Subject: Handling robots for cabinet welding cells

We build spot-welding cells. A grid utility has put its street and meter cabinets out to tender, and the cells in our bid each need a six-axis handling robot with a suction gripper. It takes steel panels from a stack and holds them at the welder. We would order 300 a year at a fixed price.

Panels weigh up to 10 kg and are at least 1,200 mm long. The robot may hold only a strip 350 mm wide, which runs lengthwise with the panel's centre of mass in its middle. Behind that strip there is 120 mm of room, and the welder's table keeps the tool flange at least 350 mm to one side of the strip's middle.

We need 1,300 mm of reach from the waist axis to the wrist centre, 300° of waist turn, and 130°/s at waist, shoulder and elbow. Panels must come back to the same place within ±0.2 mm. If air or power fails, the panel stays held and the arm stays where it is.

The robot stands on our bed plate, which has four M16 threads on a 304 mm square. The tool flange must be ISO 9409-1-50-4-M6, because the utility's contractors change tools. Our separate drive cabinet takes 380 V three-phase, 3.6 kVA; air is 0.5 MPa. The hall is at 5 to 40 °C, with oily dust and some weld sparks. Robot and gripper together may weigh 250 kg, the limit of the site hoists.

The tender scores upkeep. Routine service must not lose the robot's positions, and a fitter must be able to reset any axis to zero with a hand tool.

Our aim is €11,000 for arm and gripper, without the cabinet. We assume the usual machine builder's shop: lathes, machining centres, grinding, welding, sheet metal, sawing and printing, with outside foundries, die casters, forges, moulders, gear cutters, extruders and platers.

---

**What the off-centre panel does to the wrist**

The strip fixes the gripper. Eight cups of 86 mm span 1,056 by 301 mm, inside 1,200 by 350. Their middle lies 451 mm from the last axis, so the flange stays clear of the welder's table. A gripper centred on the flange would more than halve the wrist's load, but it puts the wrist where the table is.

The panel alone loads J6 with 10 × 9.81 × 0.451 = 44 N m. The gripper, at 11 kg and about 175 mm off the axis, adds 19, so J6 holds 63 N m standing still. A 400 W motor of 1.27 N m through a 27:24 belt, a mitre pair and an 80:1 strain-wave reducer gives 1.27 × 90 × 0.7 × 0.95 × 0.95 = 72 N m. A 50:1 reducer would give 45 and fail.

J5 sees at most about 72 N m against 87, and J4 about the same against 113.

**Reach with the elbow still bent**

The shoulder stands 115 mm ahead of the waist axis and the lower arm is 600 long. The wrist centre lies 715 along and 160 across from the elbow, which is 733 mm direct. Full reach is 115 + 600 + 733 = 1,448 mm. At the required 1,300 the elbow is still about 55° off straight, so the arm can still move outward there.

Stretched level, the shoulder carries about 770 N m: 350 from panel and gripper and 420 from the arm's own mass allowances. Its 1.3 kW motor gives 8.34 × 121 × 0.85, about 855 N m, and 2,200 at peak. The elbow needs about 330 N m and has 410 from 800 W. At 3,000 rpm a 121:1 reducer turns 149°/s, so its gearing allows the 130°/s asked for.

**Iron below the shoulder, aluminium above**

Base and turret are ductile iron, since mass there loads neither shoulder nor elbow. Lower arm, elbow housing, forearm and wrist are A356-T6. In iron they would weigh 2.6 times as much at equal walls, and the shoulder's spare 85 N m would be gone.

The lower arm stands on one side only. A forked arm would need a second shoulder bearing and a second turret cheek. Here the reducer's own main bearings carry the arm. Its beam is a closed box with 8 mm walls. At the slimmest place between the hubs the side walls alone give 2 × 82 × 8 × 55² / 59 = 67,000 mm³, so the shoulder's whole peak torque makes 33 MPa, where sand-cast A356-T6 bears about 60 in fatigue.

Fifteen M8 screws of class 12.9 hold the shoulder hub by friction: 15 × 27 kN × 0.15 × 59 mm = 3,600 N m against 2,200. Steel plates keep their heads from sinking into the aluminium.

**Fifteen lines through a turning waist**

Twelve motor leads, one tool lead and two air tubes must pass the waist. An outside loop would have to wrap about 930 mm round the drum for 300° of turn and would hang among the sparks. I take them up the middle, through a hollow cycloidal reducer with a 57 mm sleeve. The motor then stands beside the axis and drives by a 25:82 gear pair, 120.5:1 overall.

The bundle is tied near the floor and again high in the turret, with about 541 mm free between. At 170° that is 314°/m on the middle line and about 335 in the shortest lead. The wrist's leads lie free for about 530 mm, with a loop behind the J4 motor, and take about 340°/m at 180°, or 347 in the shortest. Both need torsion cable rated for 360°/m.

From turret to elbow the leads run in 42 mm conduit through the hollow lower arm. It has 430 mm free at the shoulder and 530 mm at the elbow.

**Wrist motors in the forearm**

A J6 motor in the wrist itself would save a belt and the mitre pair. Its leads would then have to bend 135° each way inside a fork 120 mm wide. Both wrist motors therefore lie across the forearm and drive by belts, one down each side. Sliding motor plates set the belt tension.

**Holding the panel when something fails**

Two ejectors each feed four cups, two left and two right of the middle. At 50 kPa, counting only the cup's inner 54 mm circle, one cup pulls 114 N. With friction of 0.5, all eight hold 458 N along a dry sheet against the panel's 98 N. Oily dust can bring a plain cup's friction down to 0.1, which leaves 92 N, and an upright panel would slide off. The cups are therefore the cleated kind made for oily sheet, in nitrile rubber. Four on one side alone could let the panel swivel, and a torn cup or a burnt tube can empty one ejector's four on the way. So each ejector feeds the outer pair on its own side and, by a tube across the middle, the inner pair on the other. The arm moves off only when both vacuum switches read under -50 kPa.

If one ejector's cups are lost, two of the rest stand 485 mm out on one side, and the other two about 214 mm out on the other. With the panel upright on a long edge, the nearer two carry 98 × 485 / 699 = 68 N. They pull 229 N, so they need a friction of 0.30 with the arm standing still. Whether the cleats reach that on a soiled panel isn't known. Before release their grip there must be measured on four cups alone, and must set the arm's acceleration.

The air valve is normally open, so suction continues in a power cut. Non-return valves keep the vacuum if air fails, and the release valves are normally closed. Every motor has a spring-applied brake.

**Making 300 a year at the price**

The price aim rules out die-casting tools for large cored bodies at this volume, and it rules out welded links that need jigs and straightening. Sand castings suit. They get draft, cored rooms and 3 mm of stock on most machined faces, and the seats that must line up are cut in one set-up.

Sheet covers, plates and the waist stop block are laser-cut. Sleeves, stop pins and shafts are turned. The waist gears are hobbed and case-hardened. The gripper is sawn slotted profile, so it needs no tooling and its cups can be moved. Two 1.3 kW motors are alike, and so are three of 400 W. Motors, reducers, belts, bearings and air parts are bought.

**Building and looking after it**

The waist reducer goes into the turret and the turret onto the base. Shoulder drive, lower arm, elbow and forearm follow. The wrist is built into the forearm on the bench. Harness, covers and gripper come last.

The encoder cells sit on their own lid in the base. Each has its own fuse and diode, so one holds the positions while the other is changed, with the cabinet on. A 6 mm pin through reamed holes in two neighbouring links sets each axis to its reference angle. J5's holes lie under a cover.

**Check against the brief**

- Payload 10 kg: met standing still at every axis but the shoulder. There it isn't shown, as the spare 85 N m rests on mass allowances. The arm's castings must be weighed from the model, and lightened, or the shoulder given a larger motor, if they use it up. J6 has only 9 N m to spare. With this gripper the controller holds it to 120°/s and ±180°.
- Panel strip: met; cups 1,056 × 301 mm.
- Room behind the strip: met; about 100 mm from the cup lips to the rearmost tube.
- Flange to one side: met; 395 mm to the wrist's edge.
- Reach: met, 1,448 mm. Waist turn: met, 340°. Speed: 130°/s isn't shown under load; lifting at full stretch it takes 770 × 2.27 / 0.85 = 2.1 kW from a 1.3 kW motor. Its torque at 2,620 rpm and its heating must be worked out, and a stronger one fitted if they fail; then the duty is to be tested.
- Repeatability: to be tested. Waist gear play of 0.2 mm gives 0.2 / 82 / 36.75 × 1,941 = 0.13 mm at the farthest panel centre; the other axes add to it. So does heat: 1,333 mm of aluminium arm grows 0.03 mm a degree, and 7 °C use up the 0.2 mm. The cell needs a fixed mark by which the controller corrects this; it isn't in the model yet.
- Panel held: not yet met on oily sheet, where the cleated cups' grip is still to be measured. The valves' idle states keep the suction on; holding time without air is to be tested, and so is the grip when a power cut lets the brakes stop the arm from full speed. Arm held: to be tested; the brakes close without power, and the shoulder's must hold 770 / 121 = 6.4 N m.
- Bed plate and tool flange: met; 304 mm square, and four M6 on a 50 mm circle.
- Supply: 380 V met. 3.6 kVA is open, since the motors total 4.6 kW: the draw over the cycle must be worked out, then tested.
- Air, 0.5 MPa: met; the ejectors are rated for it.
- Hall: to be tested. Air tubes and the motors' lead ends lie in the open and need spark guards, which are still to be drawn.
- Mass: met, 191 kg budgeted; the castings could bring it to about 219.
- Service without losing positions: met. Zero by hand tool: met.
- 300 a year: met by the processes chosen.
- Price: not costed; quotes must be in before it is fixed. Sand castings, shared motors and slotted profile serve it.

Weak spots still open: the lead twist leaves only 7% margin at the waist and 4% at J4, so the first harness must be cycled on a rig. The shoulder's conduit loop is also tight at both ends of travel; its bend there must be checked against the conduit's 85 mm radius, and the loop lengthened if it is closer. The controller must keep elbow and wrist from folding the frame into the arm. The first castings need X-rays at their heavy places.

design.py (build123d, millimetres) builds the pieces and their assembly, and ends with product, the parts list, where each made piece names the folder of its shop programs. Its other words: bodies: what moves as one, the first standing still; joins: how the copies of a body hold; joints: a tree, each at 0 in the pose drawn; couples: gears, screws, belts and cables; cables: drawn only; order: each copy with the way it comes from, and how far; show: about six seconds of the product at work; stands: false if it is held, hung or bolted down; mounted: what a wall, door or bench holds; part_of: the larger machine; yearly: how many are made in a year; spec: the ratings, loads, sizes and flows of such a product; drives: what moves each axis; tools: tool points with their payload; tolerances: datums, sizes and fits that matter, by piece. Part 1 of 5:

FILE: design.py
"""Six-axis handling arm with an eight-cup suction frame."""

import math
from functools import cache
from typing import NamedTuple

from build123d import *


# ================================================================ sizes
SHOULDER_AHEAD, SHOULDER_HIGH = 115, 530
ARM_LENGTH = 600
ELBOW_OFFSET = 160
FOREARM_LENGTH = 715
WRIST_LENGTH = 100
# Angles from the zero pose (lower arm upright, forearm level); positive is forward and down.
# The travels and speeds are the bare arm's. While the forearm is rolled, the controller ends J3 at +78, short of the shoulder's ring;
# with this gripper on, it also keeps J3 and J5 from folding the frame into the arm, and holds J6 to 180 degrees each way and 120 a second.
POSE = {"J1": 0, "J2": -47, "J3": 18, "J4": 0, "J5": 39, "J6": 0}
TRAVEL = {"J1": (-170, 170), "J2": (-85, 120), "J3": (-165, 85), "J4": (-180, 180), "J5": (-135, 135), "J6": (-360, 360)}
# Mastering: an axis stands at its gauge angle when a ground pin slides through a reamed hole in each of its two links.
# That angle is 0, but for J3
GAUGE_PIN, J3_GAUGE_ANGLE = 6, 45
GAUGE_R = {"J1": 183, "J2": 146, "J3": 113, "J4": 88, "J5": 53, "J6": 49}

DRAFT, LEAST_DRAFT, STOCK, LEAD_IN = 1.5, 1.1, 3, 0.5
EDGE_BREAK = 0.3  # on the edges of the castings' milled faces; it is cut but not drawn
FIT, PRESS = 0.03, 0.01  # play that comes off every spigot in its H7 seat; interference of the bearing rings that are pressed
PLATE, PANEL_PLATE, MOTOR_PLATE = 3, 4, 5  # sheet of the covers, of the connector plate and of the motor plates

# Base
FOOT, FOOT_HIGH, FOOT_HOLES = 360, 24, 304
DRUM_R, DRUM_HIGH, DRUM_WALL = 178, 208, 8
BOX_REAR, BOX_HALF, BOX_HIGH = -266, 127, 188
DECK_UNDER, DECK_TOP, DECK_RIM, DECK_THICK = 137, 157, 118, 9  # the deck inside the drum, a cone from its hub down to the wall
DRAIN_ANGLE, DRAIN_HIGH, J1_CIRCLE = 100, 145, 122  # the waist's grease leaves through a rib on the deck
PANEL_SIZE = (246, 178)  # connector plate on the rear of the box
LID_AT, LID_SIZE, LID_LAP, LID_EDGE = (-200, BOX_HALF - 3, 104), (122, 140), 12, 7  # the battery lid in the box's far side carries the cells and their board
BOARD_SIZE, BOARD_HOLES, BOARD_AT, BOARD_THICK, STANDOFF = (70, 44), (62, 36), (0, -32), 1.6, 10
BOARD_PLUGS = [(-22, 8), (-22, -8), (22, 0)]  # the two cells, the encoders
CELL_D, CELL_LONG, CELLS_AT, CLAMP_SCREWS = 26, 50, (0, 22), 76
CELL_PAD, PAD_SQUEEZE = 2, 1

# Turret
PLATE_R, PLATE_UNDER, PLATE_TOP = 198, 212, 227
STEP_R, STEP_TOP = 168, 240
TURRET_NEAR, TURRET_FAR, TURRET_REAR, TURRET_DECK, TURRET_WALL = 100, 142, -188, 346, 7
SADDLE_R, HORN_TOP = 141, 482
TIP_ANGLES, TIP_R, GUSSET_FOOT = (-58, -67), (175, 160), [(86, 292), (100, 275)]
RING_R, RING_NEAR, RING_BACK, RING_FAR, RIM_HIGH = 137, 30, 9, 32, 14
OUTLET_OUT = 170
OUTLET = [(-26, 374), (37, 311), (2, 264), (-96, 264), (-96, 298)]
OUTLET_SCREWS = [(-26, 364), (27.5, 310.5), (-1.5, 271), (-89, 271)]
HATCH_AT, HATCH_SIZE = (-14, 291), (150, 100)  # hatch in the rear face
DOG_ANGLE, DOG_SEAT, DOG_THICK, MARK_ANGLE = 228, 192, 12, 262
CONDUIT_D, AIR_TUBE, TOOL_LEAD = 42, 8, 4
# The harness is tied to a cast bar just over the floor and to another high in the turret's horn; between them its leads lie loose, and take the waist's twist
HARNESS_D, TIE_BAR = 32, 10
BASE_TIE_R, BASE_TIE_ANGLE, BASE_TIE_HIGH, BASE_BEND = 140, 145, 30, 50
LEAN_FROM, LEAN_SIDE, LEAN_BEND, LEAN, LEAN_LONG = 285, 275, 80, 25, 62  # out of the sleeve the harness leans into the horn
ARCH_SIDE, ARCH_BEND, FIXED_BEND = 190, 45, 36  # there it arches over to the tie; beyond the ties it lies still, and is bent closer
THROAT_AT, THROAT_D, THROAT_LONG, THROAT_WALL = (8, -4, 320), 60, 80, 8  # a cored way for it through the turret's deck
GLAND_THREAD, GLAND_FACE, GLAND_LEADS = 32, 42, [(9, -5), (6, 6)]  # diameter and place of the power and the encoder lead in a gland

# J1 gearing
GEAR_MODULE, CENTRE_TEETH, PINION_TEETH, BACKLASH = 2, 82, 25, 0.1
GEAR_UNDER, GEAR_WIDE, GEAR_BORE = 250, 16, 80.03
PINION_LONG, PINION_FACE, PINION_HUB = 80, 20, 40
J1_MOTOR_ANGLE, J1_MOTOR_PAD = 122, 338
GEAR_ROOF, GEAR_LID = 277, 299
J1_SLEEVE = dict(d=65, bore=57, flange=88, lip=4, long=148, o_ring=81)

# Lower arm: x runs from the shoulder to the elbow, z is the distance from the robot's middle plane
ARM_INNER, ARM_OUTER, ARM_WALL = 106, 190, 8
ARM_ROWS = [(0, 82), (150, 74), (300, 66), (450, 59), (ARM_LENGTH, 60)]  # place, half width
ARM_PADS, ARM_PAD_HIGH = [(198, 47), (503, 41)], 7
HUB_FLOOR, HUB_RIM = 100, 122
SHOULDER_HUB, SHOULDER_SKIRT, SHOULDER_FACE = 112, 63, 74
ELBOW_HUB, ELBOW_SKIRT, ELBOW_FACE = 78, 59, 70
CLIP_FLOOR, CLIP_FOOT, CLIP_HIGH, CLIP_AT = 112, 6, 40, (184, 510)
CLIP_TILT, CLIP_SCREWS = 25, [(27, -8), (27, 8)]  # each clip aims the conduit out of its window
CLUSTER, CLUSTER_TURNS = [(64, -13), (64, 0), (64, 13), (51.5, -8), (51.5, 8)], (0, 120, 240)  # the shoulder's screws: radius and angle
GAUGE_RIB_UNDER = 96

# Hard stops. A urethane buffer is met 2 to 6 degrees beyond each end of J1, J2 and J3; in a crash the dogs' necks bend before their seats give
STOP_D, STOP_PRESS, PIN_LONG, PIN_SUNK, DOG_LONG, DOG_SUNK, DOG_NECK = 20, 0.07, 90, 60, 78, 36, 16  # the shanks are h8, and stay tight in their H7 seats in warm aluminium
DOG_SLANT = 15  # the elbow's dog leans, so that its seat runs in behind the reducer's carrier
SLEEVE_D, SLEEVE_LONG = 28, 18
# The loaded arm brings 320 J to the shoulder's stop, its fall included; a buffer lands square on a flat of the turret, and takes that in 20 mm (7 degrees) at 45 kN.
BUFFER_D, BUFFER_HIGH, BUFFER_NOSE, BUFFER_STUD, BUFFER_R, BUFFER_LEVEL, J2_STOPS = 50, 45, 36, 10, 157, 80, (-87, 126)
LUG_UNDER, LUG_FROM, LUG_TO, LUG_RIB, LUG_TAIL = 54, 126, 188, 14, 40  # one lug under the lower arm carries both buffers and has the gauge hole; a rib ties it to the beam's sides
J3_STOP_R, J3_STOP_ANGLES = 109, (53, 137)

# Elbow housing: x runs along the forearm from J3, y up to the forearm's axis
LEG_NEAR, LEG_FAR, LEG_R = 30, 50, 107
LEG_POCKET = [(86, 92), (162, 92), (97, 0), (73, 68)]
LEG_BACK = 28  # the wall between the J3 motor and the grease room; the motor's screw holes end blind in it
HOUSING_REAR, HOUSING_FRONT, HOUSING_LOW, HOUSING_TOP = 62, 200, 102, 232
HOUSING_NEAR, HOUSING_FAR, HOUSING_WALL = 66, 106, 7
HOUSING_FLOOR, LEG_BLEND = 14, 10  # the floor takes the whole moment of J3 from the leg, and is blended into it
LEG_RIB, LEG_RIB_LOW = 12, 70  # a rib from the leg's back to the far wall
NECK_R, NECK_FRONT, J4_SEAT = 80, 231, 203
PORT_FACE, PORT_AT, PORT_SIZE = 112, (134, 168), (98, 116)
GLAND_AT, SOCKET_AT, AIR_AT = (140, 146), (118, 200), (152, 202)
CAP_REAR, CAP_WALL, CAP_FLANGE = -88, 5, 12
SPOT_FACE, SPOT_STOCK = 11, 1.5  # under the heads of the cap's screws
# The cap's sections: place, bottom, top, near side, far side, corner radius
CAP_ROWS = [(HOUSING_REAR + STOCK, 107, 231, 65, 105, 12), (20, 109, 224, 63, 103, 20), (-24, 111, 212, 61, 101, 24),
            (-64, 114, 199, 56, 97, 26), (CAP_REAR, 121, 189, 46, 89, 24)]
CAP_SCREWS = [(117, 54), (221, 54), (117, -94), (221, -94)]
J4_MOTOR_AT, J4_PAD = (172, -56), 136
J4_SLEEVE = dict(d=34, bore=29, flange=50, lip=3, long=104)
# The wrist's leads twist from the forearm's grommet back into the cap, round a loop between two eyes of the lead guide, and on to a grommet in its foot
GUIDE_REAR, GUIDE_SEAT, GUIDE_LOW, GUIDE_WEB, GUIDE_BEND = -4, HOUSING_REAR + 4, 120, (10, 36), 4
GUIDE_EYES, GUIDE_HOLE, GUIDE_RIM, GUIDE_SLOT = [(147, -15), (171, 38)], 22, 5, 8
GUIDE_RECESS, GUIDE_RECESS_AT, GUIDE_PLAY = (76, 38), (GUIDE_EYES[1][0], 39), 0.3
GUIDE_SCREWS, GUIDE_PAD = [(GUIDE_RECESS_AT[0] + k * 27, 47) for k in (-1, 1)], (40, 24, 16)
LOOP_CENTRE = -34

# Forearm: x as for the elbow housing, about the forearm's own axis
FLANGE_REAR, FLANGE_FRONT, FLANGE_SEAT = 235, 252, 238
FOREARM_REAR, FOREARM_HALF, FOREARM_SIDE, FOREARM_WALL, FOREARM_WEB = 322, 64, 73, 6, 8
FOREARM_TAIL = 18  # the tail's wall spreads the neck's moment into the top and the bottom, and tapers into them
DRIVER_HOLE, PLUG_SEAT = 8, FOREARM_REAR + 7  # the J4 screws are tightened through plugged holes in that wall
FORK_HALF, FORK_ROOT, NECK_RIB = 60, FOREARM_LENGTH - 108, 58  # the J6 reducer swings between the cheeks
COVER_HIGH, COVER_RIM, COVER_WALL = (24, 34), 6, 4  # the near cover, the far one
COVER_PANEL, HOLDER_AT, HOLDER_BOSS = (210, 56, (535, 0)), (462, -42), 10  # the sunk panel and the screw of the air tube's holder on the near cover
COVER_HALF_RING = [(352, 47.5), (455, 58.5), (570, 58.5), (670, 58.5), (FOREARM_LENGTH + 50.7, 29.2)]
J5_BELT_SPAN, J6_BELT_SPAN, MOTOR_LEDGE = 206, 296, 54  # belts 540-5M and 720-5M
MOTOR_PLATE_SIZE, MOTOR_PLATE_SLOTS = (64, 100), (28, 86)
BELT_PITCH, BELT_WIDE, PULLEY_FACE, PULLEY_RIM, PULLEY_HUB = 5, 9, 11.5, 2, 9
J5_BELT_PLANE, J6_BELT_PLANE = 103, 82.5
J4_TEETH, WRIST_TEETH = (25, 42), (24, 27)

# Wrist: about the wrist centre, x toward the tool
WRIST_R, WRIST_HALF, WRIST_FAR, WRIST_ROOM, WRIST_FLOOR, WRIST_ROOF = 48, 58, 54, 34, 42, 43
NOSE_R, NOSE_FRONT, NOSE_CORE, NOSE_RIM, NOSE_RIM_LONG = 43, 42, 50, 56, 16  # the nose flares to a rim that takes the J6 reducer's screws
HAT_D, HAT_LONG, HAT_CIRCLE, HAT_OUTPUT = 110, 25, 102, 85  # housed hat-type strain wave unit of size 25, at J5 and J6: case, its twelve M4, output
J5_SEAT, J5_PILOT, J5_CIRCLE = 69, 20, 32
J6_PILOT, J6_CIRCLE = 60, 77
TRUNNION_D, TRUNNION_BORE, TRUNNION_SPIGOT, TRUNNION_IN, TRUNNION_OUT, TRUNNION_LIP = 65 + PRESS, 22 - PRESS, 44, 30, 75, 3
MITRE_MODULE, MITRE_TEETH, SHAFT_D, SHIM = 1.5, 20, 10, 0.5
FLANGE_D, FLANGE_RECESS, FLANGE_CIRCLE, FLANGE_THICK = 63, 31.5, 50, 13  # ISO 9409-1-50-4-M6
FLANGE_COLLAR = (HAT_D, 5)

# Gripper: x from the tool flange toward the sheet, y up the long rails
PROFILE, SLOT, SLOT_LIP, SLOT_DEEP, CORE_HOLE = 40, 8.2, 2.5, 13.5, 6.8
RAIL_CONNECTOR = 3  # the steel plate under each rail screw's head
FRAME_WIDE, FRAME_HIGH, FRAME_FOOT, FRAME_BACK = 900, 640, -104, 12
INNER_RAILS, TIE_AT = 100, 49
ADAPTER_THICK, ADAPTER_SIZE, ADAPTER_MIDDLE = 15, (228, 124), 4
BRACKET_SHEET, BRACKET_BEND, BRACKET_WIDE, BRACKET_REACH, BRACKET_FOOT, BRACKET_FACE, STEM_OUT = 3, 4, 36, 47, 30, 18, 35
STEM_THREAD, STEM_HEAD, STEM_FLAT, STEM_REAR = 45, 14, 5.3, 17
CUP_D, CUP_DEEP = 86, 20
OUTER_CUPS, INNER_CUPS, TOP_CUPS = (484, 356), 392, 273
EJECTOR_AT, FOOT_TIES = 255, 152
SPIRAL_AT, SPIRAL_R, SPIRAL_PITCH, SPIRAL_TURNS = (-48, -66, 268), 26, 10, 8  # the air tube's spiral behind the foot rail


class Servo(NamedTuple):
    """Catalogue sizes of a flange-mounted AC servo motor."""
    square: float
    flange: float
    pilot: float
    circle: float
    screw: int
    shaft: float
    reach: float
    stator: float
    brake: float
    encoder: float
    ears: float = 0  # angle of the first of four ears, by which a large motor's brake is screwed shut


SERVO_1300 = Servo(130, 14, 110, 145, 8, 22, 57, 166, 57, 42, 70)
SERVO_800 = Servo(110, 13, 95, 130, 8, 19, 55, 130, 60, 36, 25)
SERVO_400 = Servo(60, 7, 50, 70, 5, 14, 30, 66, 36, 24)


class Cycloidal(NamedTuple):
    """Catalogue sizes of a two-stage cycloidal reducer, from the seating face of its case."""
    outer: float
    flange: float
    pilot: float
    sunk: float
    nose: float
    nose_high: float
    carrier: float
    face: float
    bore: float


J1_REDUCER = Cycloidal(250, 25, 199, 16, 199, 47, 152, PLATE_UNDER - DECK_TOP, 72)  # size 100C, hollow
J2_REDUCER = Cycloidal(244, 20, 182, 26, 182, 32, 153, SHOULDER_FACE - RING_NEAR, 42)  # size 110E
J3_REDUCER = Cycloidal(190, 18, 160, 22, 145, 28, 105, ELBOW_FACE - LEG_NEAR, 34)  # size 40E


# ================================================================ sketches and features
X, Y, Z = Vector(1, 0, 0), Vector(0, 1, 0), Vector(0, 0, 1)
ON_FLOOR = (Align.CENTER, Align.CENTER, Align.MIN)


def polar(r, angle):
    return r * math.cos(math.radians(angle)), r * math.sin(math.radians(angle))


def ring(circle, count, start=0):
    """Points evenly spaced on a pitch circle."""
    return [polar(circle / 2, start + 360 * k / count) for k in range(count)]


def corners(w, h, centre=(0, 0)):
    return [(centre[0] + i * w / 2, centre[1] + j * h / 2) for i, j in ((1, 1), (-1, 1), (-1, -1), (1, -1))]


def outline(points, radius=0):
    """A face through corners (x, y) or (x, y, radius)."""
    if sum(a[0] * b[1] - b[0] * a[1] for a, b in zip(points, [*points[1:], points[0]])) < 0:
        points = points[::-1]
    ends, middles, edges = [], [], []
    for k, p in enumerate(points):
        here, r = Vector(*p[:2]), p[2] if len(p) > 2 else radius
        back, on = ((Vector(*points[(k + i) % len(points)][:2]) - here).normalized() for i in (-1, 1))
        half = math.radians(back.get_angle(on)) / 2
        run = r / math.tan(half)
        ends.append((here + back * run, here + on * run))
        middles.append(here + (back + on).normalized() * (r / math.sin(half) - r))
    for (start, end), middle, (following, _) in zip(ends, middles, ends[1:] + ends[:1]):
        if (end - start).length > 1e-6:
            edges.append(Edge.make_three_point_arc(start, middle, end))
        if (following - end).length > 1e-6:
            edges.append(Edge.make_line(end, following))
    return Face(Wire(edges))


def mirrored(points):
    """A symmetric outline from its upper half."""
    return [*points, *((p[0], -p[1], *p[2:]) for p in reversed(points) if p[1])]


def disc(r, centre=(0, 0)):
    return Face(Wire.make_circle(r, Plane((*centre, 0))))


def round_both(a, b, span):
    """The face within a band round two circles, one at the origin and one along x."""
    turn = 90 + math.degrees(math.asin((b - a) / span))
    one, other = ([Vector(x, 0) + Vector(*polar(r, k * turn)) for k in (1, -1)] for x, r in ((0, a), (span, b)))
    return Face(Wire([Edge.make_three_point_arc(one[0], (-a, 0), one[1]), Edge.make_line(one[1], other[1]),
                      Edge.make_three_point_arc(other[1], (span + b, 0), other[0]), Edge.make_line(other[0], one[0])]))


def slab(face, plane, depth, edge=0, draft=DRAFT):
    """The face drawn from the plane over depth (either way), with draft and a rounded far edge."""
    solid = Solid.extrude_taper(face, Z * abs(depth), draft) if draft else Solid.extrude(face, Z * abs(depth))
    if edge:
        solid = solid.fillet(edge, solid.faces().sort_by(Axis.Z)[-1].edges())
    return plane * (solid if depth > 0 else solid.mirror(Plane.XY))


def prism(face, plane, low, high):
    return slab(face, plane.offset(low), high - low, draft=0)


def turned(points, at=(0, 0, 0), axis=Z):
    """A body of revolution through (radius, height) or (radius, height, corner radius)."""
    return Plane(at, z_dir=axis) * Solid.revolve(Plane.XZ * outline(points), 360, Axis.Z)


def beyond_ridge(at, out, pull):
    """What to take from a face that lies along the pull, so that it falls away from a ridge at the parting."""
    fall = 250 * math.tan(math.radians(LEAST_DRAFT))
    return prism(outline([(0, 0), (250, -fall), (250, 60), (-250, 60), (-250, -fall)]), Plane(at, pull, pull.cross(out)), -250, 250)


def rod(d, at, way, length):
    return Solid.make_cylinder(d / 2, length, Plane(at, z_dir=way))


def block(x0, x1, y0, y1, z0, z1):
    return Solid.make_box(x1 - x0, y1 - y0, z1 - z0, Plane((x0, y0, z0)))


# Metric screws: pitch, clearance hole, head diameter, key
METRIC = {3: (0.5, 3.4, 5.5, 2.5), 4: (0.7, 4.5, 7, 3), 5: (0.8, 5.5, 8.5, 4), 6: (1, 6.6, 10, 5), 8: (1.25, 9, 13, 6),
          10: (1.5, 11, 16, 8), 12: (1.75, 13.5, 18, 10), 16: (2, 18, 24, 14)}
JIG_POINT = 0.3  # the drill press's drills are more pointed than the mill's


class Drilled(NamedTuple):
    """A hole from its mouth: drilled, reamed, flat-bottomed, or tapped over a thread length."""
    at: Vector
    way: Vector
    d: float
    depth: float
    kind: str = "drill"
    thread: float = 0
    fine: float = 0
    point: float = 0.182  # height of the drill's point, in diameters

    @property
    def pitch(self):
        return self.fine or METRIC[self.d][0]

    @property
    def core(self):
        return round(self.d - self.pitch, 2) if self.thread else self.d

    def solid(self):
        r, core, tip = self.d / 2, self.core / 2, 0 if self.kind == "flat" else self.point * self.core
        step = [(r, self.thread), (core, self.thread)] if self.thread else []
        return turned([(0, 0), (r, 0), *step, (core, self.depth), (0, self.depth + tip)], self.at, self.way)


class Seat(NamedTuple):
    """A round milled recess or face: the middle of its floor, the way out of the metal, and how high it is cleared."""
    at: Vector
    out: Vector
    d: float
    high: float
    fit: bool = False

    def solid(self):
        r, h = self.d / 2, self.high
        mouth = [(r, h - LEAD_IN), (r + LEAD_IN, h)] if self.fit else [(r, h)]
        return turned([(0, 0), (r, 0), *mouth, (0, h)], self.at, self.out)


class Faced(NamedTuple):
    """A flat milled face: its middle, the way out of the metal, and its size along and across."""
    at: Vector
    out: Vector
    along: Vector
    size: tuple
    high: float = 10

    def solid(self):
        return prism(outline(corners(*self.size), 11), Plane(self.at, self.along, self.out), 0, self.high)


class Bolts(NamedTuple):
    """A set of screws: where their heads bear, the way they go in, and the thickness that they clamp."""
    d: int
    length: int
    seats: list
    way: Vector
    grip: float

    def clear(self, above=0):
        return [Drilled(p - self.way * above, self.way, METRIC[self.d][1], self.grip + above + 0.5) for p in self.seats]

    def sunk(self, deep):
        return [Drilled(p - self.way * deep, self.way, METRIC[self.d][2] + 1, deep, "flat") for p in self.seats]

    def tapped(self, thread=0):
        pitch = METRIC[self.d][0]
        thread = thread or self.length - self.grip + 2 * pitch
        return [Drilled(p + self.way * self.grip, self.way, self.d, thread + 2.5 * pitch, thread=thread) for p in self.seats]

    def places(self, frame):
        return [frame * Plane(p, z_dir=-self.way).location for p in self.seats]

    def on(self, place):
        """The same screws as a piece that stands at that place has them."""
        plane = Plane(place)
        return self._replace(seats=[plane.to_local_coords(p) for p in self.seats], way=plane.to_local_coords(plane.origin + self.way))


def bolts(d, length, plane, points, grip):
    """Screws whose heads bear on the plane, and that go in against its normal."""
    return Bolts(d, length, [plane.from_local_coords(p) for p in points], -plane.z_dir, grip)


def facing(at, out, along=None):
    return Plane(at, x_dir=along or (Y if abs(out.X) > 0.9 else X), z_dir=out)


def radial(angle, r, z=0, centre=(0, 0)):
    """A plane that faces out from an upright axis, with its y upward."""
    out = Vector(*polar(1, angle))
    return Plane(Vector(*centre, z) + out * r, x_dir=Z.cross(out), z_dir=out)


def tapped_port(at, way, d, pitch, wall):
    return Drilled(Vector(at), way, d, wall + 3 * pitch, thread=wall + 2 * pitch, fine=pitch)


def grease_port(mouth, deep):
    """For a taper plug M10x1."""
    return Drilled(mouth.origin, -mouth.z_dir, 10, deep, thread=11, fine=1)


def gland_port(at, way, wall):
    """Wide enough for a motor's plug, so that the leads are made up on the bench."""
    return tapped_port(at, way, GLAND_THREAD, 1.5, wall)._replace(kind="flat")


def gauge_hole(at, way, depth):
    return Drilled(Vector(at), way, GAUGE_PIN, depth, "ream")


def eye_thread(mouth):
    """For a lifting eyebolt DIN 580 M12."""
    return Drilled(mouth.origin, -mouth.z_dir, 12, 26, thread=22)


def tie_place(at, along, side):
    """On the middle line of the conduit or the harness, with x toward what is tied to it."""
    return Plane(at, Vector(along).cross(Vector(side)).cross(Vector(along)), along)


def led_on(place, straight, side=0, radius=0, angle=0):
    """Where a bundle stands after a straight run along z, and a bend toward the side that lies at that angle from x."""
    centre = Rot(0, 0, side) * Pos(radius, 0, 0)
    return Plane(place.location * Pos(0, 0, straight) * centre * Rot(0, angle, 0) * centre.inverse())


def tie_bar(tie, legs):
    """A bar on two legs, beside the harness."""
    r, off = TIE_BAR / 2, (HARNESS_D + TIE_BAR) / 2
    return [tie * s for s in (rod(TIE_BAR, (off, 0, -15), Z, 30), *(block(off - r - 0.5, off + legs, -r - 0.5, r + 0.5, z, z + 8) for z in (-18, 10)))]


def machine(cuts):
    """Takes faces, seats and holes out of the piece that is being built."""
    for seat in (c for c in cuts if not isinstance(c, Drilled)):
        add(seat.solid(), mode=Mode.SUBTRACT)
    for kind in sorted({(c.d, c.kind) for c in cuts if isinstance(c, Drilled)}):
        add([c.solid() for c in cuts if isinstance(c, Drilled) and (c.d, c.kind) == kind], mode=Mode.SUBTRACT)


# ================================================================ frames of the links
ARM_RISE = 90 - POSE["J2"]
FOREARM_RISE = -POSE["J2"] - POSE["J3"]
WORLD = Location()
RING = Pos(SHOULDER_AHEAD, 0, SHOULDER_HIGH) * Rot(90, 0, 0)
ARM = RING * Rot(0, 0, ARM_RISE)
ELBOW = ARM * Pos(ARM_LENGTH, 0, 0) * Rot(0, 0, FOREARM_RISE - ARM_RISE)
FOREARM = ELBOW * Pos(0, ELBOW_OFFSET, 0)
WRIST = FOREARM * Pos(FOREARM_LENGTH, 0, 0) * Rot(0, 0, -POSE["J5"])
TOOL = WRIST * Pos(WRIST_LENGTH, 0, 0)
SHOULDER = Vector(SHOULDER_AHEAD, 0, SHOULDER_HIGH)
J1_MOTOR_AT = polar(GEAR_MODULE * (CENTRE_TEETH + PINION_TEETH) / 2, J1_MOTOR_ANGLE)


# ================================================================ places of the drives
FLIP = Rot(180, 0, 0)
ALONG_X = facing((0, 0, 0), X).location  # stands a round piece on a link's x axis
J1_UNIT = Pos(0, 0, PLATE_UNDER) * FLIP
J2_UNIT = RING * Pos(0, 0, RING_NEAR)
J3_UNIT = Pos(0, 0, LEG_NEAR)
J4_UNIT = Pos(J4_SEAT, ELBOW_OFFSET, 0) * ALONG_X
J5_UNIT = Pos(FOREARM_LENGTH, 0, -J5_SEAT) * FLIP
J6_UNIT = Pos(NOSE_FRONT, 0, 0) * ALONG_X
J1_MOTOR = Pos(*J1_MOTOR_AT, J1_MOTOR_PAD) * Rot(0, 180, 0)
J2_MOTOR = RING * Pos(0, 0, -RING_FAR) * Rot(0, 0, 180)
J3_MOTOR = Pos(0, 0, -LEG_FAR) * Rot(0, 0, 30)
J4_MOTOR = Plane((J4_PAD - MOTOR_PLATE, *J4_MOTOR_AT), x_dir=Z, z_dir=X).location * Rot(0, 0, 180)
J5_MOTOR = Pos(FOREARM_LENGTH - J5_BELT_SPAN, 0, -FOREARM_SIDE) * FLIP
J6_MOTOR = Pos(FOREARM_LENGTH - J6_BELT_SPAN, 0, MOTOR_LEDGE)
PANEL = facing((BOX_REAR, 0, BOX_HIGH / 2), -X, -Y)
LID = facing(LID_AT, Y, -X)
HATCH = facing((TURRET_REAR, *HATCH_AT), -X, -Y)
OUTLET_FACE = Plane.XZ.offset(OUTLET_OUT)
DOG = radial(DOG_ANGLE, DOG_SEAT, (PLATE_UNDER + PLATE_TOP) / 2)
DRUM_MARK = radial(MARK_ANGLE, DRUM_R - 3.7, DRUM_HIGH - 9)
J1_GAUGE, J3_GAUGE = polar(GAUGE_R["J1"], DOG_ANGLE), polar(GAUGE_R["J3"], J3_GAUGE_ANGLE - 90)
TURRET_MARK = Plane((*J1_GAUGE, PLATE_TOP - 2), x_dir=DOG.x_dir, z_dir=Z)
PORT = Plane.XY.offset(PORT_FACE)
TURRET_GLANDS = [Vector(x, TURRET_FAR - 1, 288) for x in (14, 58)]
ELBOW_GLAND = Vector(104, 134, 1 - HOUSING_FAR)
# The robot is hoisted by three eyebolts in the turret, with J2 at -60 and J3 at -30
DECK_EYES = [facing((TURRET_REAR + 20, y, TURRET_DECK - 2), Z) for y in (-55, 110)]
RING_EYE = Plane(RING * radial(120, RING_R - 1.5, 16).location)
WAIST_FOOT, WAIST_HEAD = Plane.XY.offset(BASE_TIE_HIGH + BASE_BEND), Plane.XY.offset(LEAN_FROM)
OVER_FLOOR, LEANING = led_on(WAIST_FOOT, 0, BASE_TIE_ANGLE, BASE_BEND, -90), led_on(WAIST_HEAD, 0, LEAN_SIDE, LEAN_BEND, LEAN)
TWIST_START, TWIST_END = OVER_FLOOR.offset(BASE_BEND - BASE_TIE_R), led_on(LEANING, LEAN_LONG, ARCH_SIDE, ARCH_BEND, 90)
BASE_TIE, HORN_TIE = tie_place(TWIST_START.origin, TWIST_START.z_dir, Z), tie_place(TWIST_END.origin, TWIST_END.z_dir, -Y)
J1_DOG = radial(DOG_ANGLE - 180, DRUM_R - 5, DRUM_HIGH - 13)
TIP_AHEAD = TIP_ANGLES[0] - 90 + J2_STOPS[1]  # from the arm's middle line to the saddle's tip, as they meet
HORN_ASIDE = SHOULDER_HIGH - HORN_TOP + BUFFER_R * math.cos(math.radians(J2_STOPS[0]))
J2_BUFFERS = [facing(tip, out, Z).offset(-BUFFER_HIGH) for tip, out in (((*polar(BUFFER_R, TIP_AHEAD), BUFFER_LEVEL), Vector(*polar(1, TIP_AHEAD - 90))), ((BUFFER_R, HORN_ASIDE, BUFFER_LEVEL), Y))]
CLIPS = [Plane((x, 0, CLIP_FLOOR), X * k, Z) for x, k in zip(CLIP_AT, (-1, 1))]
J3_DOG = Plane(radial(225, ELBOW_HUB - 3.5, ELBOW_FACE + 7.5, (ARM_LENGTH, 0)).location * Rot(DOG_SLANT, 0, 0))
J3_STOPS = [facing((*polar(J3_STOP_R, angle), LEG_NEAR + RIM_HIGH), Z) for angle in J3_STOP_ANGLES]
EARTH_PAD = facing((-112, -45, DECK_RIM), -Z, -Y)
# Each cycloidal reducer's grease room has a plug at each end; flange sealant closes the carriers' faces, and the greased wrist.
J1_DRAIN, J1_FILL = radial(DRAIN_ANGLE, DRUM_R - 2.8, DRAIN_HIGH), facing((J1_MOTOR_AT[0], TURRET_FAR, 298), Y)
J1_GREASE_WAY = Vector(*polar(J1_CIRCLE / 2, DRAIN_ANGLE), DECK_TOP)
J2_DRAIN, J2_FILL = facing((*polar(60, 185), HUB_FLOOR), Z), facing(SHOULDER + (0, RING_FAR, 74), Y)
J3_DRAIN, J3_FILL = facing((ARM_LENGTH, 0, HUB_FLOOR), Z), facing((*polar(66, 210), -LEG_FAR), -Z)
WRIST_PLUGS = [radial(angle, WRIST_R, -8) for angle in (150, 210)]
COVER_SCREWS = [(x, k * y) for x, y in COVER_HALF_RING for k in (1, -1)]

# ================================================================ screws, each set in the frame of its link
# Those of the reducers are class 12.9, the others 8.8; all screws and set screws go in with thread locker.
# Where a 12.9 head would bear on aluminium, it has a steel washer or plate under it
WASHERS = {8: (8.4, 16, 1.6), 10: (10.5, 20, 2), 16: (17, 30, 3)}  # ISO 7089
ANCHOR = bolts(16, 25, Plane.XY.offset(FOOT_HIGH + 1), corners(FOOT_HOLES, FOOT_HOLES), FOOT_HIGH + 1)
ANCHOR_IN_BED = 35  # the anchor screws are longer by this thread, which is in the cell's bed plate and is not drawn
PANEL_BOLTS = bolts(5, 12, PANEL.offset(PANEL_PLATE), [(x, y) for x in (-100, 0, 100) for y in (-81, 81)], PANEL_PLATE)
CONNECTOR_AT, VALVE_AT, EARTH_AT = (20, -36), (-72, -54), (100, -2)
INLETS = [(-85, -20), (-103, 6)]  # air for the spare port on the elbow, and for the gripper
VALVE_PORTS, VALVE_HOLES = [(-8, 6), (8, 6)], [(10, -8), (-10, -8)]
CONNECTOR_BOLTS = bolts(4, 10, PANEL.offset(PANEL_PLATE + 6), corners(130, 32, CONNECTOR_AT), 6)
INSIDE, LID_INSIDE = (Plane(p.origin, p.x_dir, -p.z_dir) for p in (PANEL, LID))  # the inner faces of the plate and the lid; their y points down
LID_BOLTS = bolts(5, 12, LID.offset(PANEL_PLATE), corners(LID_SIZE[0] - 2 * LID_EDGE, LID_SIZE[1] - 2 * LID_EDGE), PANEL_PLATE)


def inward(points):
    return [(x, -y) for x, y in points]


BOARD_BOLTS = bolts(3, 10, LID_INSIDE.offset(STANDOFF - PANEL_PLATE + BOARD_THICK), inward(corners(*BOARD_HOLES, BOARD_AT)), BOARD_THICK)
CELL_BOLTS = bolts(4, 5, LID_INSIDE.offset(1), inward([(CELLS_AT[0] + k * CLAMP_SCREWS / 2, CELLS_AT[1]) for k in (1, -1)]), 1)
VALVE_BOLTS = bolts(3, 25, INSIDE.offset(22), inward([(VALVE_AT[0] + x, VALVE_AT[1] + y) for x, y in VALVE_HOLES]), 22)
PANEL_EARTH, BASE_EARTH = bolts(4, 5, INSIDE.offset(1), inward([EARTH_AT]), 1), bolts(4, 5, EARTH_PAD.offset(1), [(0, 0)], 1)  # on bare metal
DRUM_MARK_BOLTS = bolts(3, 10, DRUM_MARK.offset(PLATE), [(-3.5, -1), (3.5, -1)], PLATE)
J1_CARRIER = bolts(12, 40, facing((0, 0, DECK_UNDER), -Z), ring(J1_CIRCLE, 9), DECK_TOP - DECK_UNDER)
J1_CASE = bolts(8, 40, Plane(J1_UNIT).offset(J1_REDUCER.flange), ring(233, 14, 5), J1_REDUCER.flange)
GEAR_BOLTS = bolts(5, 25, Plane.XY.offset(GEAR_UNDER + GEAR_WIDE), ring(96, 6, J1_MOTOR_ANGLE), GEAR_WIDE)
DOG_BOLTS = bolts(8, 25, DOG.offset(DOG_THICK), [(-18, 0), (18, 0)], DOG_THICK)
DOG_DOWELS = [(-35, 0), (35, 0)]
TURRET_MARK_BOLTS = bolts(3, 10, TURRET_MARK.offset(PLATE), [(-7.5, 0), (7.5, 0)], PLATE)
OUTLET_BOLTS = bolts(4, 12, OUTLET_FACE.offset(PLATE), OUTLET_SCREWS, PLATE)
HATCH_BOLTS = bolts(5, 12, HATCH.offset(PLATE), corners(HATCH_SIZE[0] - 16, HATCH_SIZE[1] - 16), PLATE)
J2_CASE = bolts(10, 40, Plane(J2_UNIT).offset(J2_REDUCER.flange), ring(215, 12, 15), J2_REDUCER.flange)
J2_HUB = bolts(8, 45, Plane.XY.offset(HUB_FLOOR + PLATE), [polar(r, a + turn) for turn in CLUSTER_TURNS for r, a in CLUSTER], HUB_FLOOR + PLATE - SHOULDER_FACE)
J3_HUB = bolts(10, 50, Plane((ARM_LENGTH, 0, HUB_FLOOR + WASHERS[10][2])), ring(78, 6, 15), HUB_FLOOR + WASHERS[10][2] - ELBOW_FACE)
# A pilot centres each link on its reducer, and a diamond pin clocks it: its lands lie across the line to the axis, so its hole may stray 0.1 along that line
HUB_DOWEL_D, HUB_DOWEL_LONG, DIAMOND_LAND, DIAMOND_WIDE, HUB_DOWEL_ANGLES = 8, 20, 2, 5.6, (60, 105)
HUB_DOWELS = [Vector(*polar(56, HUB_DOWEL_ANGLES[0]), SHOULDER_FACE), Vector(*polar(40, HUB_DOWEL_ANGLES[1]), ELBOW_FACE) + X * ARM_LENGTH]
CLIP_BOLTS = bolts(5, 12, Plane.XY.offset(CLIP_FLOOR + CLIP_FOOT), [tuple(clip.from_local_coords(p))[:2] for clip in CLIPS for p in CLIP_SCREWS], CLIP_FOOT)
J3_CASE = bolts(8, 35, Plane(J3_UNIT).offset(J3_REDUCER.flange), ring(175, 12, 5), J3_REDUCER.flange)
PORT_BOLTS = bolts(4, 12, PORT.offset(PLATE), corners(PORT_SIZE[0] - 13, PORT_SIZE[1] - 13, PORT_AT), PLATE)
CAP_BOLTS = bolts(5, 25, facing((HOUSING_REAR - CAP_FLANGE, 0, 0), -X), [(y, -z) for y, z in CAP_SCREWS], CAP_FLANGE)
GUIDE_BOLTS = bolts(4, 12, facing((GUIDE_SEAT - PLATE, 0, 0), -X), inward(GUIDE_SCREWS), PLATE)
J4_CASE = bolts(5, 25, Plane(J4_UNIT).offset(14), ring(130, 12, 15), 14)
J4_CIRCLE = 98
J4_OUTPUT = bolts(8, 30, facing((FLANGE_FRONT + WASHERS[8][2], 0, 0), X), [polar(J4_CIRCLE / 2, a + k) for a in (90, 270) for k in (-43, -24, 24, 43)], FLANGE_FRONT + WASHERS[8][2] - FLANGE_SEAT)
J4_DOWEL = Vector(FLANGE_SEAT, J4_CIRCLE / 2, 0)
COVERS = [Pos(0, 0, FOREARM_SIDE), FLIP * Pos(0, 0, FOREARM_SIDE)]
NEAR_COVER, FAR_COVER = (bolts(4, 16, Plane(place).offset(COVER_RIM), points, COVER_RIM) for place, points in zip(COVERS, (COVER_SCREWS, COVER_SCREWS[:-2])))
HOLDER_FOOT = 3
HOLDER_BOLT = bolts(4, 12, Plane(COVERS[0]).offset(COVER_HIGH[0] + HOLDER_FOOT), [HOLDER_AT], HOLDER_FOOT)
J5_CASE = bolts(4, 35, Plane(J5_UNIT).offset(HAT_LONG), ring(HAT_CIRCLE, 12), HAT_LONG)
J5_OUTPUT = bolts(6, 25, Plane.XY.offset(PLATE - WRIST_FLOOR), ring(J5_CIRCLE, 8, 22.5), WRIST_FAR - WRIST_FLOOR + PLATE)
TRUNNION_BOLTS = bolts(4, 20, Plane.XY.offset(TRUNNION_OUT - 5), ring(55, 4, 45), TRUNNION_OUT - 5 - WRIST_HALF)
J6_CASE = bolts(4, 35, Plane(J6_UNIT).offset(HAT_LONG), ring(HAT_CIRCLE, 12, 15), HAT_LONG)
FLANGE_BOLTS = bolts(4, 12, facing((FLANGE_COLLAR[1] - FLANGE_THICK, 0, 0), X), ring(J6_CIRCLE, 16), FLANGE_COLLAR[1])
ADAPTER_BOLTS = bolts(6, 22, facing((FRAME_BACK, 0, 0), X), ring(FLANGE_CIRCLE, 4, 45), FRAME_BACK)


def motor_bolts(servo, place, length):
    """From behind the motor's flange into what it stands on."""
    return bolts(servo.screw, length, Plane(place * FLIP).offset(servo.flange), ring(servo.circle, 4, 45), servo.flange)


def plate_bolts(plane):
    return bolts(4, 12, plane, corners(*MOTOR_PLATE_SLOTS), MOTOR_PLATE)


J1_MOTOR_BOLTS = motor_bolts(SERVO_1300, J1_MOTOR, 30)
J2_MOTOR_BOLTS = motor_bolts(SERVO_1300, J2_MOTOR, 30)
J3_MOTOR_BOLTS = motor_bolts(SERVO_800, J3_MOTOR, 30)
J4_MOTOR_BOLTS = motor_bolts(SERVO_400, J4_MOTOR, 12)
J5_MOTOR_BOLTS = motor_bolts(SERVO_400, J5_MOTOR, 12)
J6_MOTOR_BOLTS = motor_bolts(SERVO_400, J6_MOTOR, 12)
J4_PLATE_BOLTS = plate_bolts(Plane(J4_MOTOR * FLIP))
J5_PLATE_BOLTS = plate_bolts(Plane(J5_MOTOR).offset(MOTOR_PLATE))
J6_PLATE_BOLTS = plate_bolts(Plane(J6_MOTOR).offset(MOTOR_PLATE))
COLLAR = 10  # the shoulder on the large motors' shafts
PINION_BOLT = bolts(6, 50, Plane(J1_MOTOR).offset(COLLAR + PINION_LONG + 3), [(0, 0)], COLLAR + PINION_LONG + 3 - SERVO_1300.reach)
J2_INPUT_BOLT = bolts(6, 50, Plane(J2_MOTOR).offset(SERVO_1300.reach + 36), [(0, 0)], 36)
J3_INPUT_BOLT = bolts(6, 65, Plane(J3_MOTOR).offset(SERVO_800.reach + 51), [(0, 0)], 51)

# The gripper frame
RAIL_X = FRAME_BACK + PROFILE / 2
RAIL_START = FRAME_FOOT + 2 * PROFILE
RAIL_END = FRAME_FOOT + FRAME_HIGH - PROFILE
OUTER_RAILS = (FRAME_WIDE - PROFILE) / 2
RAILS = [-OUTER_RAILS, -INNER_RAILS, INNER_RAILS, OUTER_RAILS]
# A button screw in each rail's end pulls a steel connector against the lips of the crossing rail's slot; the key reaches it through a hole.
RAIL_GRIP = SLOT_LIP + RAIL_CONNECTOR
FOOT_BOLTS = Bolts(8, 25, [Vector(RAIL_X, RAIL_START - RAIL_GRIP, z) for z in RAILS], Y, RAIL_GRIP)
HEAD_BOLTS = Bolts(8, 25, [Vector(RAIL_X, RAIL_END + RAIL_GRIP, z) for z in RAILS], -Y, RAIL_GRIP)
TIE_BOLTS = [Bolts(8, 25, [Vector(RAIL_X, TIE_AT, k * (INNER_RAILS - PROFILE / 2 + RAIL_GRIP))], Z * -k, RAIL_GRIP) for k in (1, -1)]
FRAME_BOLTS = Bolts(6, 25, [Vector(FRAME_BACK - ADAPTER_THICK, y, k * z) for y, z in ((TIE_AT, 55), (RAIL_START - PROFILE / 2, 55), (2, INNER_RAILS)) for k in (1, -1)], X, ADAPTER_THICK)
EJECTOR_BOLTS = Bolts(4, 30, [Vector(RAIL_X, FRAME_FOOT - 20, k * EJECTOR_AT + i * 13) for k in (1, -1) for i in (1, -1)], Y, 20)
# Each cup's bracket stands on a rail's side: its x toward the sheet, its z away from the rail
BRACKETS = [Plane((RAIL_X, y, k * (z + PROFILE / 2)), X, Z * k) for k in (1, -1) for y, z in (*((y, OUTER_RAILS) for y in OUTER_CUPS), (INNER_CUPS, INNER_RAILS))]

BRACKETS += [Plane((RAIL_X, RAIL_END + PROFILE, k * TOP_CUPS), X, Y) for k in (1, -1)]
BRACKET_BOLTS = [bolts(6, 12, plane.offset(BRACKET_SHEET), [(0, 0)], BRACKET_SHEET) for plane in BRACKETS]
STEMS = [Plane(plane.from_local_coords((STEM_REAR - RAIL_X, 0, STEM_OUT)), Z if plane.z_dir.Y else -Y, X) for plane in BRACKETS]


# ================================================================ castings: the skin and the room as cast, then what is machined
# Before they are machined, the iron ones are stress-relieved and the aluminium ones heat-treated to T6.
@cache
def base_skin():
    floor, half = Plane.XY.offset(-STOCK), BOX_HALF + 2
    top, inner = DRUM_HIGH + STOCK, DRUM_R - DRUM_WALL - 3
    with BuildPart() as skin:
        add(turned([(0, -STOCK), (DRUM_R, -STOCK), (DRUM_R - 4, top), (inner, top), (inner - 2, DECK_RIM, 4), (88, DECK_TOP - 7, 4), (84, DECK_TOP + 7), (0, DECK_TOP + 7)]))
        add(slab(outline([(BOX_REAR - 5.5, -half), (0, -half), (0, half), (BOX_REAR - 5.5, half)], 8), floor, BOX_HIGH + STOCK, 3, LEAST_DRAFT) - rod(2 * DRUM_R - 14, (0, 0, -10), Z, 300))
        fillet([e for e in skin.edges(Select.NEW) if e.center().Z > 0], 4)
        add(slab(outline(corners(FOOT, FOOT), 16), floor, FOOT_HIGH + STOCK, 2))
        add(slab(outline(corners(42, 36, (DRUM_R - 28, 0)), 8), Plane((0, 0, DECK_RIM - 4), J1_DOG.z_dir, Z), top - DECK_RIM + 4, draft=LEAST_DRAFT))  # boss behind the stop
        add(slab(outline(corners(92, 24, (DRUM_R - 53, 0)), 3), Plane((0, 0, DECK_RIM - 4), J1_DRAIN.z_dir, Z), DRAIN_HIGH + 15 - DECK_RIM, 2))  # rib round the drain
        add(slab(outline(corners(30, 24, (GAUGE_R["J1"] - 4, 0)), 10), Plane(floor.origin, DOG.z_dir, Z), top + STOCK, draft=LEAST_DRAFT))  # rib for the gauge hole, in the corner between box and drum
    return skin.part


@cache
def base_room():
    """The room under the deck, the tunnel to the connector plate and the battery lid's window."""
    inner, half, web = DRUM_R - DRUM_WALL, BOX_HALF - 9, DECK_RIM - DECK_THICK - 1
    with BuildPart() as room:
        add(turned([(0, -STOCK), (inner - 12, -STOCK), (inner - 12, 12), (inner, 24, 6), (inner - 2, web, 8), (105, DECK_UNDER - STOCK, 20), (0, DECK_UNDER - STOCK)]))
        add(prism(outline(corners(2 * half, BOX_HIGH - 16, (0, BOX_HIGH / 2)), 10), Plane.YZ, BOX_REAR + 13, -60) - rod(2 * DRUM_R - 5, (0, 0, web - 9), Z, 100))
        add(prism(outline(corners(2 * half - 10, BOX_HIGH - 40, (0, BOX_HIGH / 2)), 12), Plane.YZ, BOX_REAR - 10, BOX_REAR + 14))
        add(prism(outline(corners(LID_SIZE[0] - 2 * LID_LAP, LID_SIZE[1] - 2 * LID_LAP), 8), LID, -12, 8))
        add(rod(J1_SLEEVE["bore"] - 2 * STOCK, (0, 0, 100), Z, DECK_TOP + 7 - 100))
        add([rod(26, EARTH_PAD.offset(2).origin, Z, 20), *tie_bar(BASE_TIE, DECK_UNDER - BASE_TIE_HIGH)], mode=Mode.SUBTRACT)
    return room.part


BASE_CUTS = [
    Faced(Vector(-46, 0, 0), -Z, X, (480, 384)),
    *[Drilled(p, -Z, 32, 3, "flat") for p in ANCHOR.seats], *[Drilled(Vector(p.X, p.Y, 0), Z, METRIC[16][1], FOOT_HIGH + 1) for p in ANCHOR.seats],
    *J1_CARRIER.clear(), *J1_CARRIER.sunk(4),
    Seat(Vector(0, 0, DRUM_HIGH), Z, 2 * DOG_SEAT + 4, 5), Seat(Vector(0, 0, DECK_TOP + 4), Z, 180, 5),
    Seat(Vector(0, 0, DECK_TOP), Z, J1_REDUCER.carrier, 4, True),
    Seat(Vector(0, 0, DECK_TOP - J1_SLEEVE["lip"]), Z, J1_SLEEVE["flange"], J1_SLEEVE["lip"], True),
    Seat(Vector(0, 0, DECK_UNDER - 4), Z, J1_SLEEVE["bore"], 22),
    Faced(PANEL.origin, -X, Y, (2 * BOX_HALF + 30, BOX_HIGH + 30)), *PANEL_BOLTS.tapped(15),
    Faced(LID.origin - X * 6, Y, X, (LID_SIZE[0] + 20, LID_SIZE[1] + 8), 6), *LID_BOLTS.tapped(),
    Drilled(J1_DOG.offset(2).origin, -J1_DOG.z_dir, STOP_D, DOG_SUNK + 2, "ream", point=JIG_POINT), Drilled(J1_DOG.offset(2).origin, -J1_DOG.z_dir, 12, DOG_SUNK + 14),
    gauge_hole((*J1_GAUGE, DRUM_HIGH), -Z, 16), Drilled(J1_GREASE_WAY, -Z, 8, DECK_TOP - DRAIN_HIGH),
    Drilled(J1_DRAIN.offset(1).origin, -J1_DRAIN.z_dir, 12, DRUM_R - 1 - J1_CIRCLE / 2, thread=14, fine=1.5, point=JIG_POINT),
    *DRUM_MARK_BOLTS.tapped(11), Seat(EARTH_PAD.origin, -Z, 36, 3), *BASE_EARTH.tapped(8),
]


@cache
def make_base():
    with BuildPart() as base:
        add(base_skin())
        add(base_room(), mode=Mode.SUBTRACT)
        machine(BASE_CUTS)
    return base.part


def turret_side(near, wall=0):
    """The turret from the side: rear box, horn (in the near half only), saddle, and the gusset under the shoulder."""
    rear, deck, top, floor = TURRET_REAR - 6 + 2 * wall, TURRET_DECK + 2 - 1.3 * wall, HORN_TOP + 2 - 2 * wall, STEP_TOP + 4 if wall else PLATE_UNDER + 8
    horn = [(-153 + wall / 2, deck, 8), (-68 + wall * 1.3, 446 - wall / 2, 12), (-63 + wall * 1.3, top, 6), (10, top)]
    half, corner, centre = 0 if near else 1, 3 if wall else 6, Vector(SHOULDER_AHEAD, SHOULDER_HIGH)
    tip, (x, z) = Plane(centre, polar(1, TIP_ANGLES[half]), Z), GUSSET_FOOT[half]
    flat = [tuple(tip.from_local_coords((r, 2 - 2 * wall)))[:2] for r in (SADDLE_R - 30, TIP_R[half] + 2 - (1.3 if near else 0.2) * wall)]
    slope = [flat[0], (*flat[1], corner), (x + 2 - 1.2 * wall, z + 0.6 * wall, 12), (x - 1.2 * wall, floor, 6)]
    with BuildSketch() as side:
        add(outline([(rear, floor, 6), (rear, deck, 7), *(horn if near else [(16 + wall, deck, 10), (56 + 1.5 * wall, 430)]), *slope]))
        r = SADDLE_R - 2 + 1.3 * wall
        add(disc(r, (centre.X, centre.Y)), mode=Mode.SUBTRACT)
        fillet([v for v in side.vertices() if abs((Vector(v) - centre).length - r) < 0.01], corner)
    return side.face()


def turret_breast(wall=0):
    """The curved front wall under the gusset."""
    near, far = 5 - TURRET_NEAR + wall, TURRET_FAR - 5 - wall
    with BuildSketch() as plan:
        with BuildLine():
            TangentArc((118 - wall, 0), (80 - wall, near), tangent=(0, -1))
            TangentArc((118 - wall, 0), (92 - wall, far), tangent=(0, 1))
            Polyline((92 - wall, far), (0, far + 1), (0, near - 1), (80 - wall, near))
        make_face()
    return prism(plan.face(), Plane.XY, STEP_TOP + 4 if wall else PLATE_TOP - 5, 330 - wall)


def outlet_outline(grow, radius):
    """The five-sided cable outlet, made larger or smaller all round."""
    points, moved = [Vector(*p) for p in OUTLET], []
    for k, p in enumerate(points):
        back, on = (points[k - 1] - p).normalized(), (points[(k + 1) % len(points)] - p).normalized()
        q = p - (back + on).normalized() * (grow / math.sin(math.radians(back.get_angle(on)) / 2))
        moved.append((q.X, q.Y))
    return outline(moved, radius)


OUTLET_MOUTH = Plane(((OUTLET[0][0] + OUTLET[1][0]) / 2, 28 - OUTLET_OUT, (OUTLET[0][1] + OUTLET[1][1]) / 2), Y, (1, 0, 1))


def turret_plate():
    """The round stepped plate; each half leans away from the parting for draft."""
    whole = turned([(0, PLATE_UNDER - 14), (PLATE_R, PLATE_UNDER - 14), (PLATE_R, PLATE_TOP + 2, 4), (STEP_R + 3, PLATE_TOP + 2, 3), (STEP_R, STEP_TOP + 3, 6), (0, STEP_TOP + 3)])
    half = whole.rotate(Axis((0, 0, PLATE_TOP), X), -LEAST_DRAFT) & block(-250, 250, 0, 250, 150, 300)
    return half + half.mirror(Plane.XZ) - beyond_ridge(Z * (PLATE_UNDER - 5.5), -Z, Y)


@cache
def turret_skin():
    side, centre = Plane.XZ, (SHOULDER_AHEAD, SHOULDER_HIGH)
    with BuildSketch() as cheek:
        add(disc(RING_R + 1, centre))
        add(outline([(-8, 330), (116, 330), (198, 398), (238, 474), (0, 485), (-24, 485), (-24, 460)]))
    with BuildPart() as skin:
        add(slab(turret_side(True), side, TURRET_NEAR, 3))
        add(slab(turret_side(False), side, -TURRET_FAR, 3))
        add(turret_breast())
        add([slab(cheek.face(), side, RING_NEAR + RIM_HIGH), slab(cheek.face(), side, -RING_BACK)])
        add(slab(disc(94, centre), side, -RING_FAR - STOCK, draft=8))
        add(slab(outline(corners(SERVO_1300.square - 4, 32, (J1_MOTOR_AT[0], J1_MOTOR_PAD - 11)), 5), side.offset(6 - TURRET_FAR), -20, 2, 4))  # ledge under the waist's motor
        add(slab(outline(corners(36, 50, (SHOULDER_AHEAD, SHOULDER_HIGH + RING_R - 6)), 5), side, RING_NEAR + 6, 2))  # pad for the shoulder's mastering gauge
        add(slab(outlet_outline(3, 9), side, OUTLET_OUT + STOCK, draft=LEAST_DRAFT))
        add(slab(outline(corners(38, 16, (TURRET_REAR + 21, 300)), 6), side.offset(TURRET_NEAR - 6), 10, 2, 10))  # bead on the rear box
        add(rod(THROAT_D + 2 * THROAT_WALL, THROAT_AT, LEANING.z_dir, THROAT_LONG))  # wall round the harness's throat, behind the cheek
        add(turret_plate())
    return skin.part


@cache
def turret_rooms():
    """The gear room, the cable room and the shoulder's bore."""
    motor, under = (*J1_MOTOR_AT, 0), PLATE_UNDER - 12
    with BuildPart() as gears:
        add(turned([(0, under), (160, under), (158, PLATE_TOP + 4, 6), (131, PLATE_TOP + 4, 5), (129, PLATE_UNDER - STOCK), (96, PLATE_UNDER - STOCK), (96, PLATE_TOP), (90, PLATE_TOP + 6),
                    (90, GEAR_ROOF - STOCK, 5), (50 - STOCK, GEAR_ROOF - STOCK), (50 - STOCK, GEAR_ROOF + 8), (40, GEAR_ROOF + 8), (40, GEAR_LID - 6), (32, GEAR_LID - 6), (32, GEAR_LID), (0, GEAR_LID)]))
        add(turned([(0, PLATE_TOP + 10), (33, PLATE_TOP + 10, 5), (33, TURRET_DECK + 6), (0, TURRET_DECK + 6)], motor))
    near, far = turret_side(True, TURRET_WALL), turret_side(False, TURRET_WALL)
    with BuildSketch() as middle:  # where the halves meet, the room keeps inside both, so that the step between them has a wall
        add(near)
        add(far, mode=Mode.INTERSECT)
    with BuildPart() as cables:
        add(prism(near, Plane.XZ, TURRET_WALL, TURRET_NEAR - TURRET_WALL))
        add(prism(middle.face(), Plane.XZ, -TURRET_WALL, TURRET_WALL))
        add(prism(far, Plane.XZ, TURRET_WALL - TURRET_FAR, -TURRET_WALL))
        add(turret_breast(TURRET_WALL))
        add(prism(outlet_outline(-12, 6), Plane.XZ, TURRET_NEAR - 12, OUTLET_OUT + STOCK + 1))
        add(prism(outline([(-50, 22), (-50, -22), (22, -22, 21), (22, 22, 21)]), OUTLET_MOUTH, -20, 10))
        add(prism(outline(corners(HATCH_SIZE[0] - 32, HATCH_SIZE[1] - 30), 10), HATCH, -14, 8))
        add(rod(THROAT_D, THROAT_AT, LEANING.z_dir, THROAT_LONG))
        add(turned([(0, under), (98, under), (98, GEAR_ROOF + 6, 10), (60, GEAR_ROOF + 6, 5), (56, GEAR_LID, 4), (0, GEAR_LID)]), mode=Mode.SUBTRACT)
        add(turned([(0, under), (41, under), (41, J1_MOTOR_PAD - 15, 5), (60, J1_MOTOR_PAD - 14), (60, TURRET_DECK), (0, TURRET_DECK)], motor), mode=Mode.SUBTRACT)
        add([rod(24, (p.X, p.Y, J1_MOTOR_PAD - 27), Z, 40) for p in J1_MOTOR_BOLTS.seats], mode=Mode.SUBTRACT)
        add(prism(outline(corners(SERVO_1300.square + 20, SERVO_1300.square + 20, J1_MOTOR_AT), 12), Plane.XY, J1_MOTOR_PAD - 10, TURRET_DECK), mode=Mode.SUBTRACT)  # the deck under the motor's pad
        add([rod(26, eye.origin, -Z, 33) for eye in DECK_EYES], mode=Mode.SUBTRACT)
        add([rod(24, J1_FILL.origin, -Y, 18), *tie_bar(HORN_TIE, 25)], mode=Mode.SUBTRACT)
    ring_bore = turned([(0, -RING_FAR - STOCK), (52, -RING_FAR - STOCK), (52, 5), (88, 5), (88, RING_NEAR + STOCK), (120, RING_NEAR + STOCK), (120.5, RING_NEAR + RIM_HIGH), (0, RING_NEAR + RIM_HIGH)], SHOULDER, -Y)
    return gears.part, cables.part, ring_bore
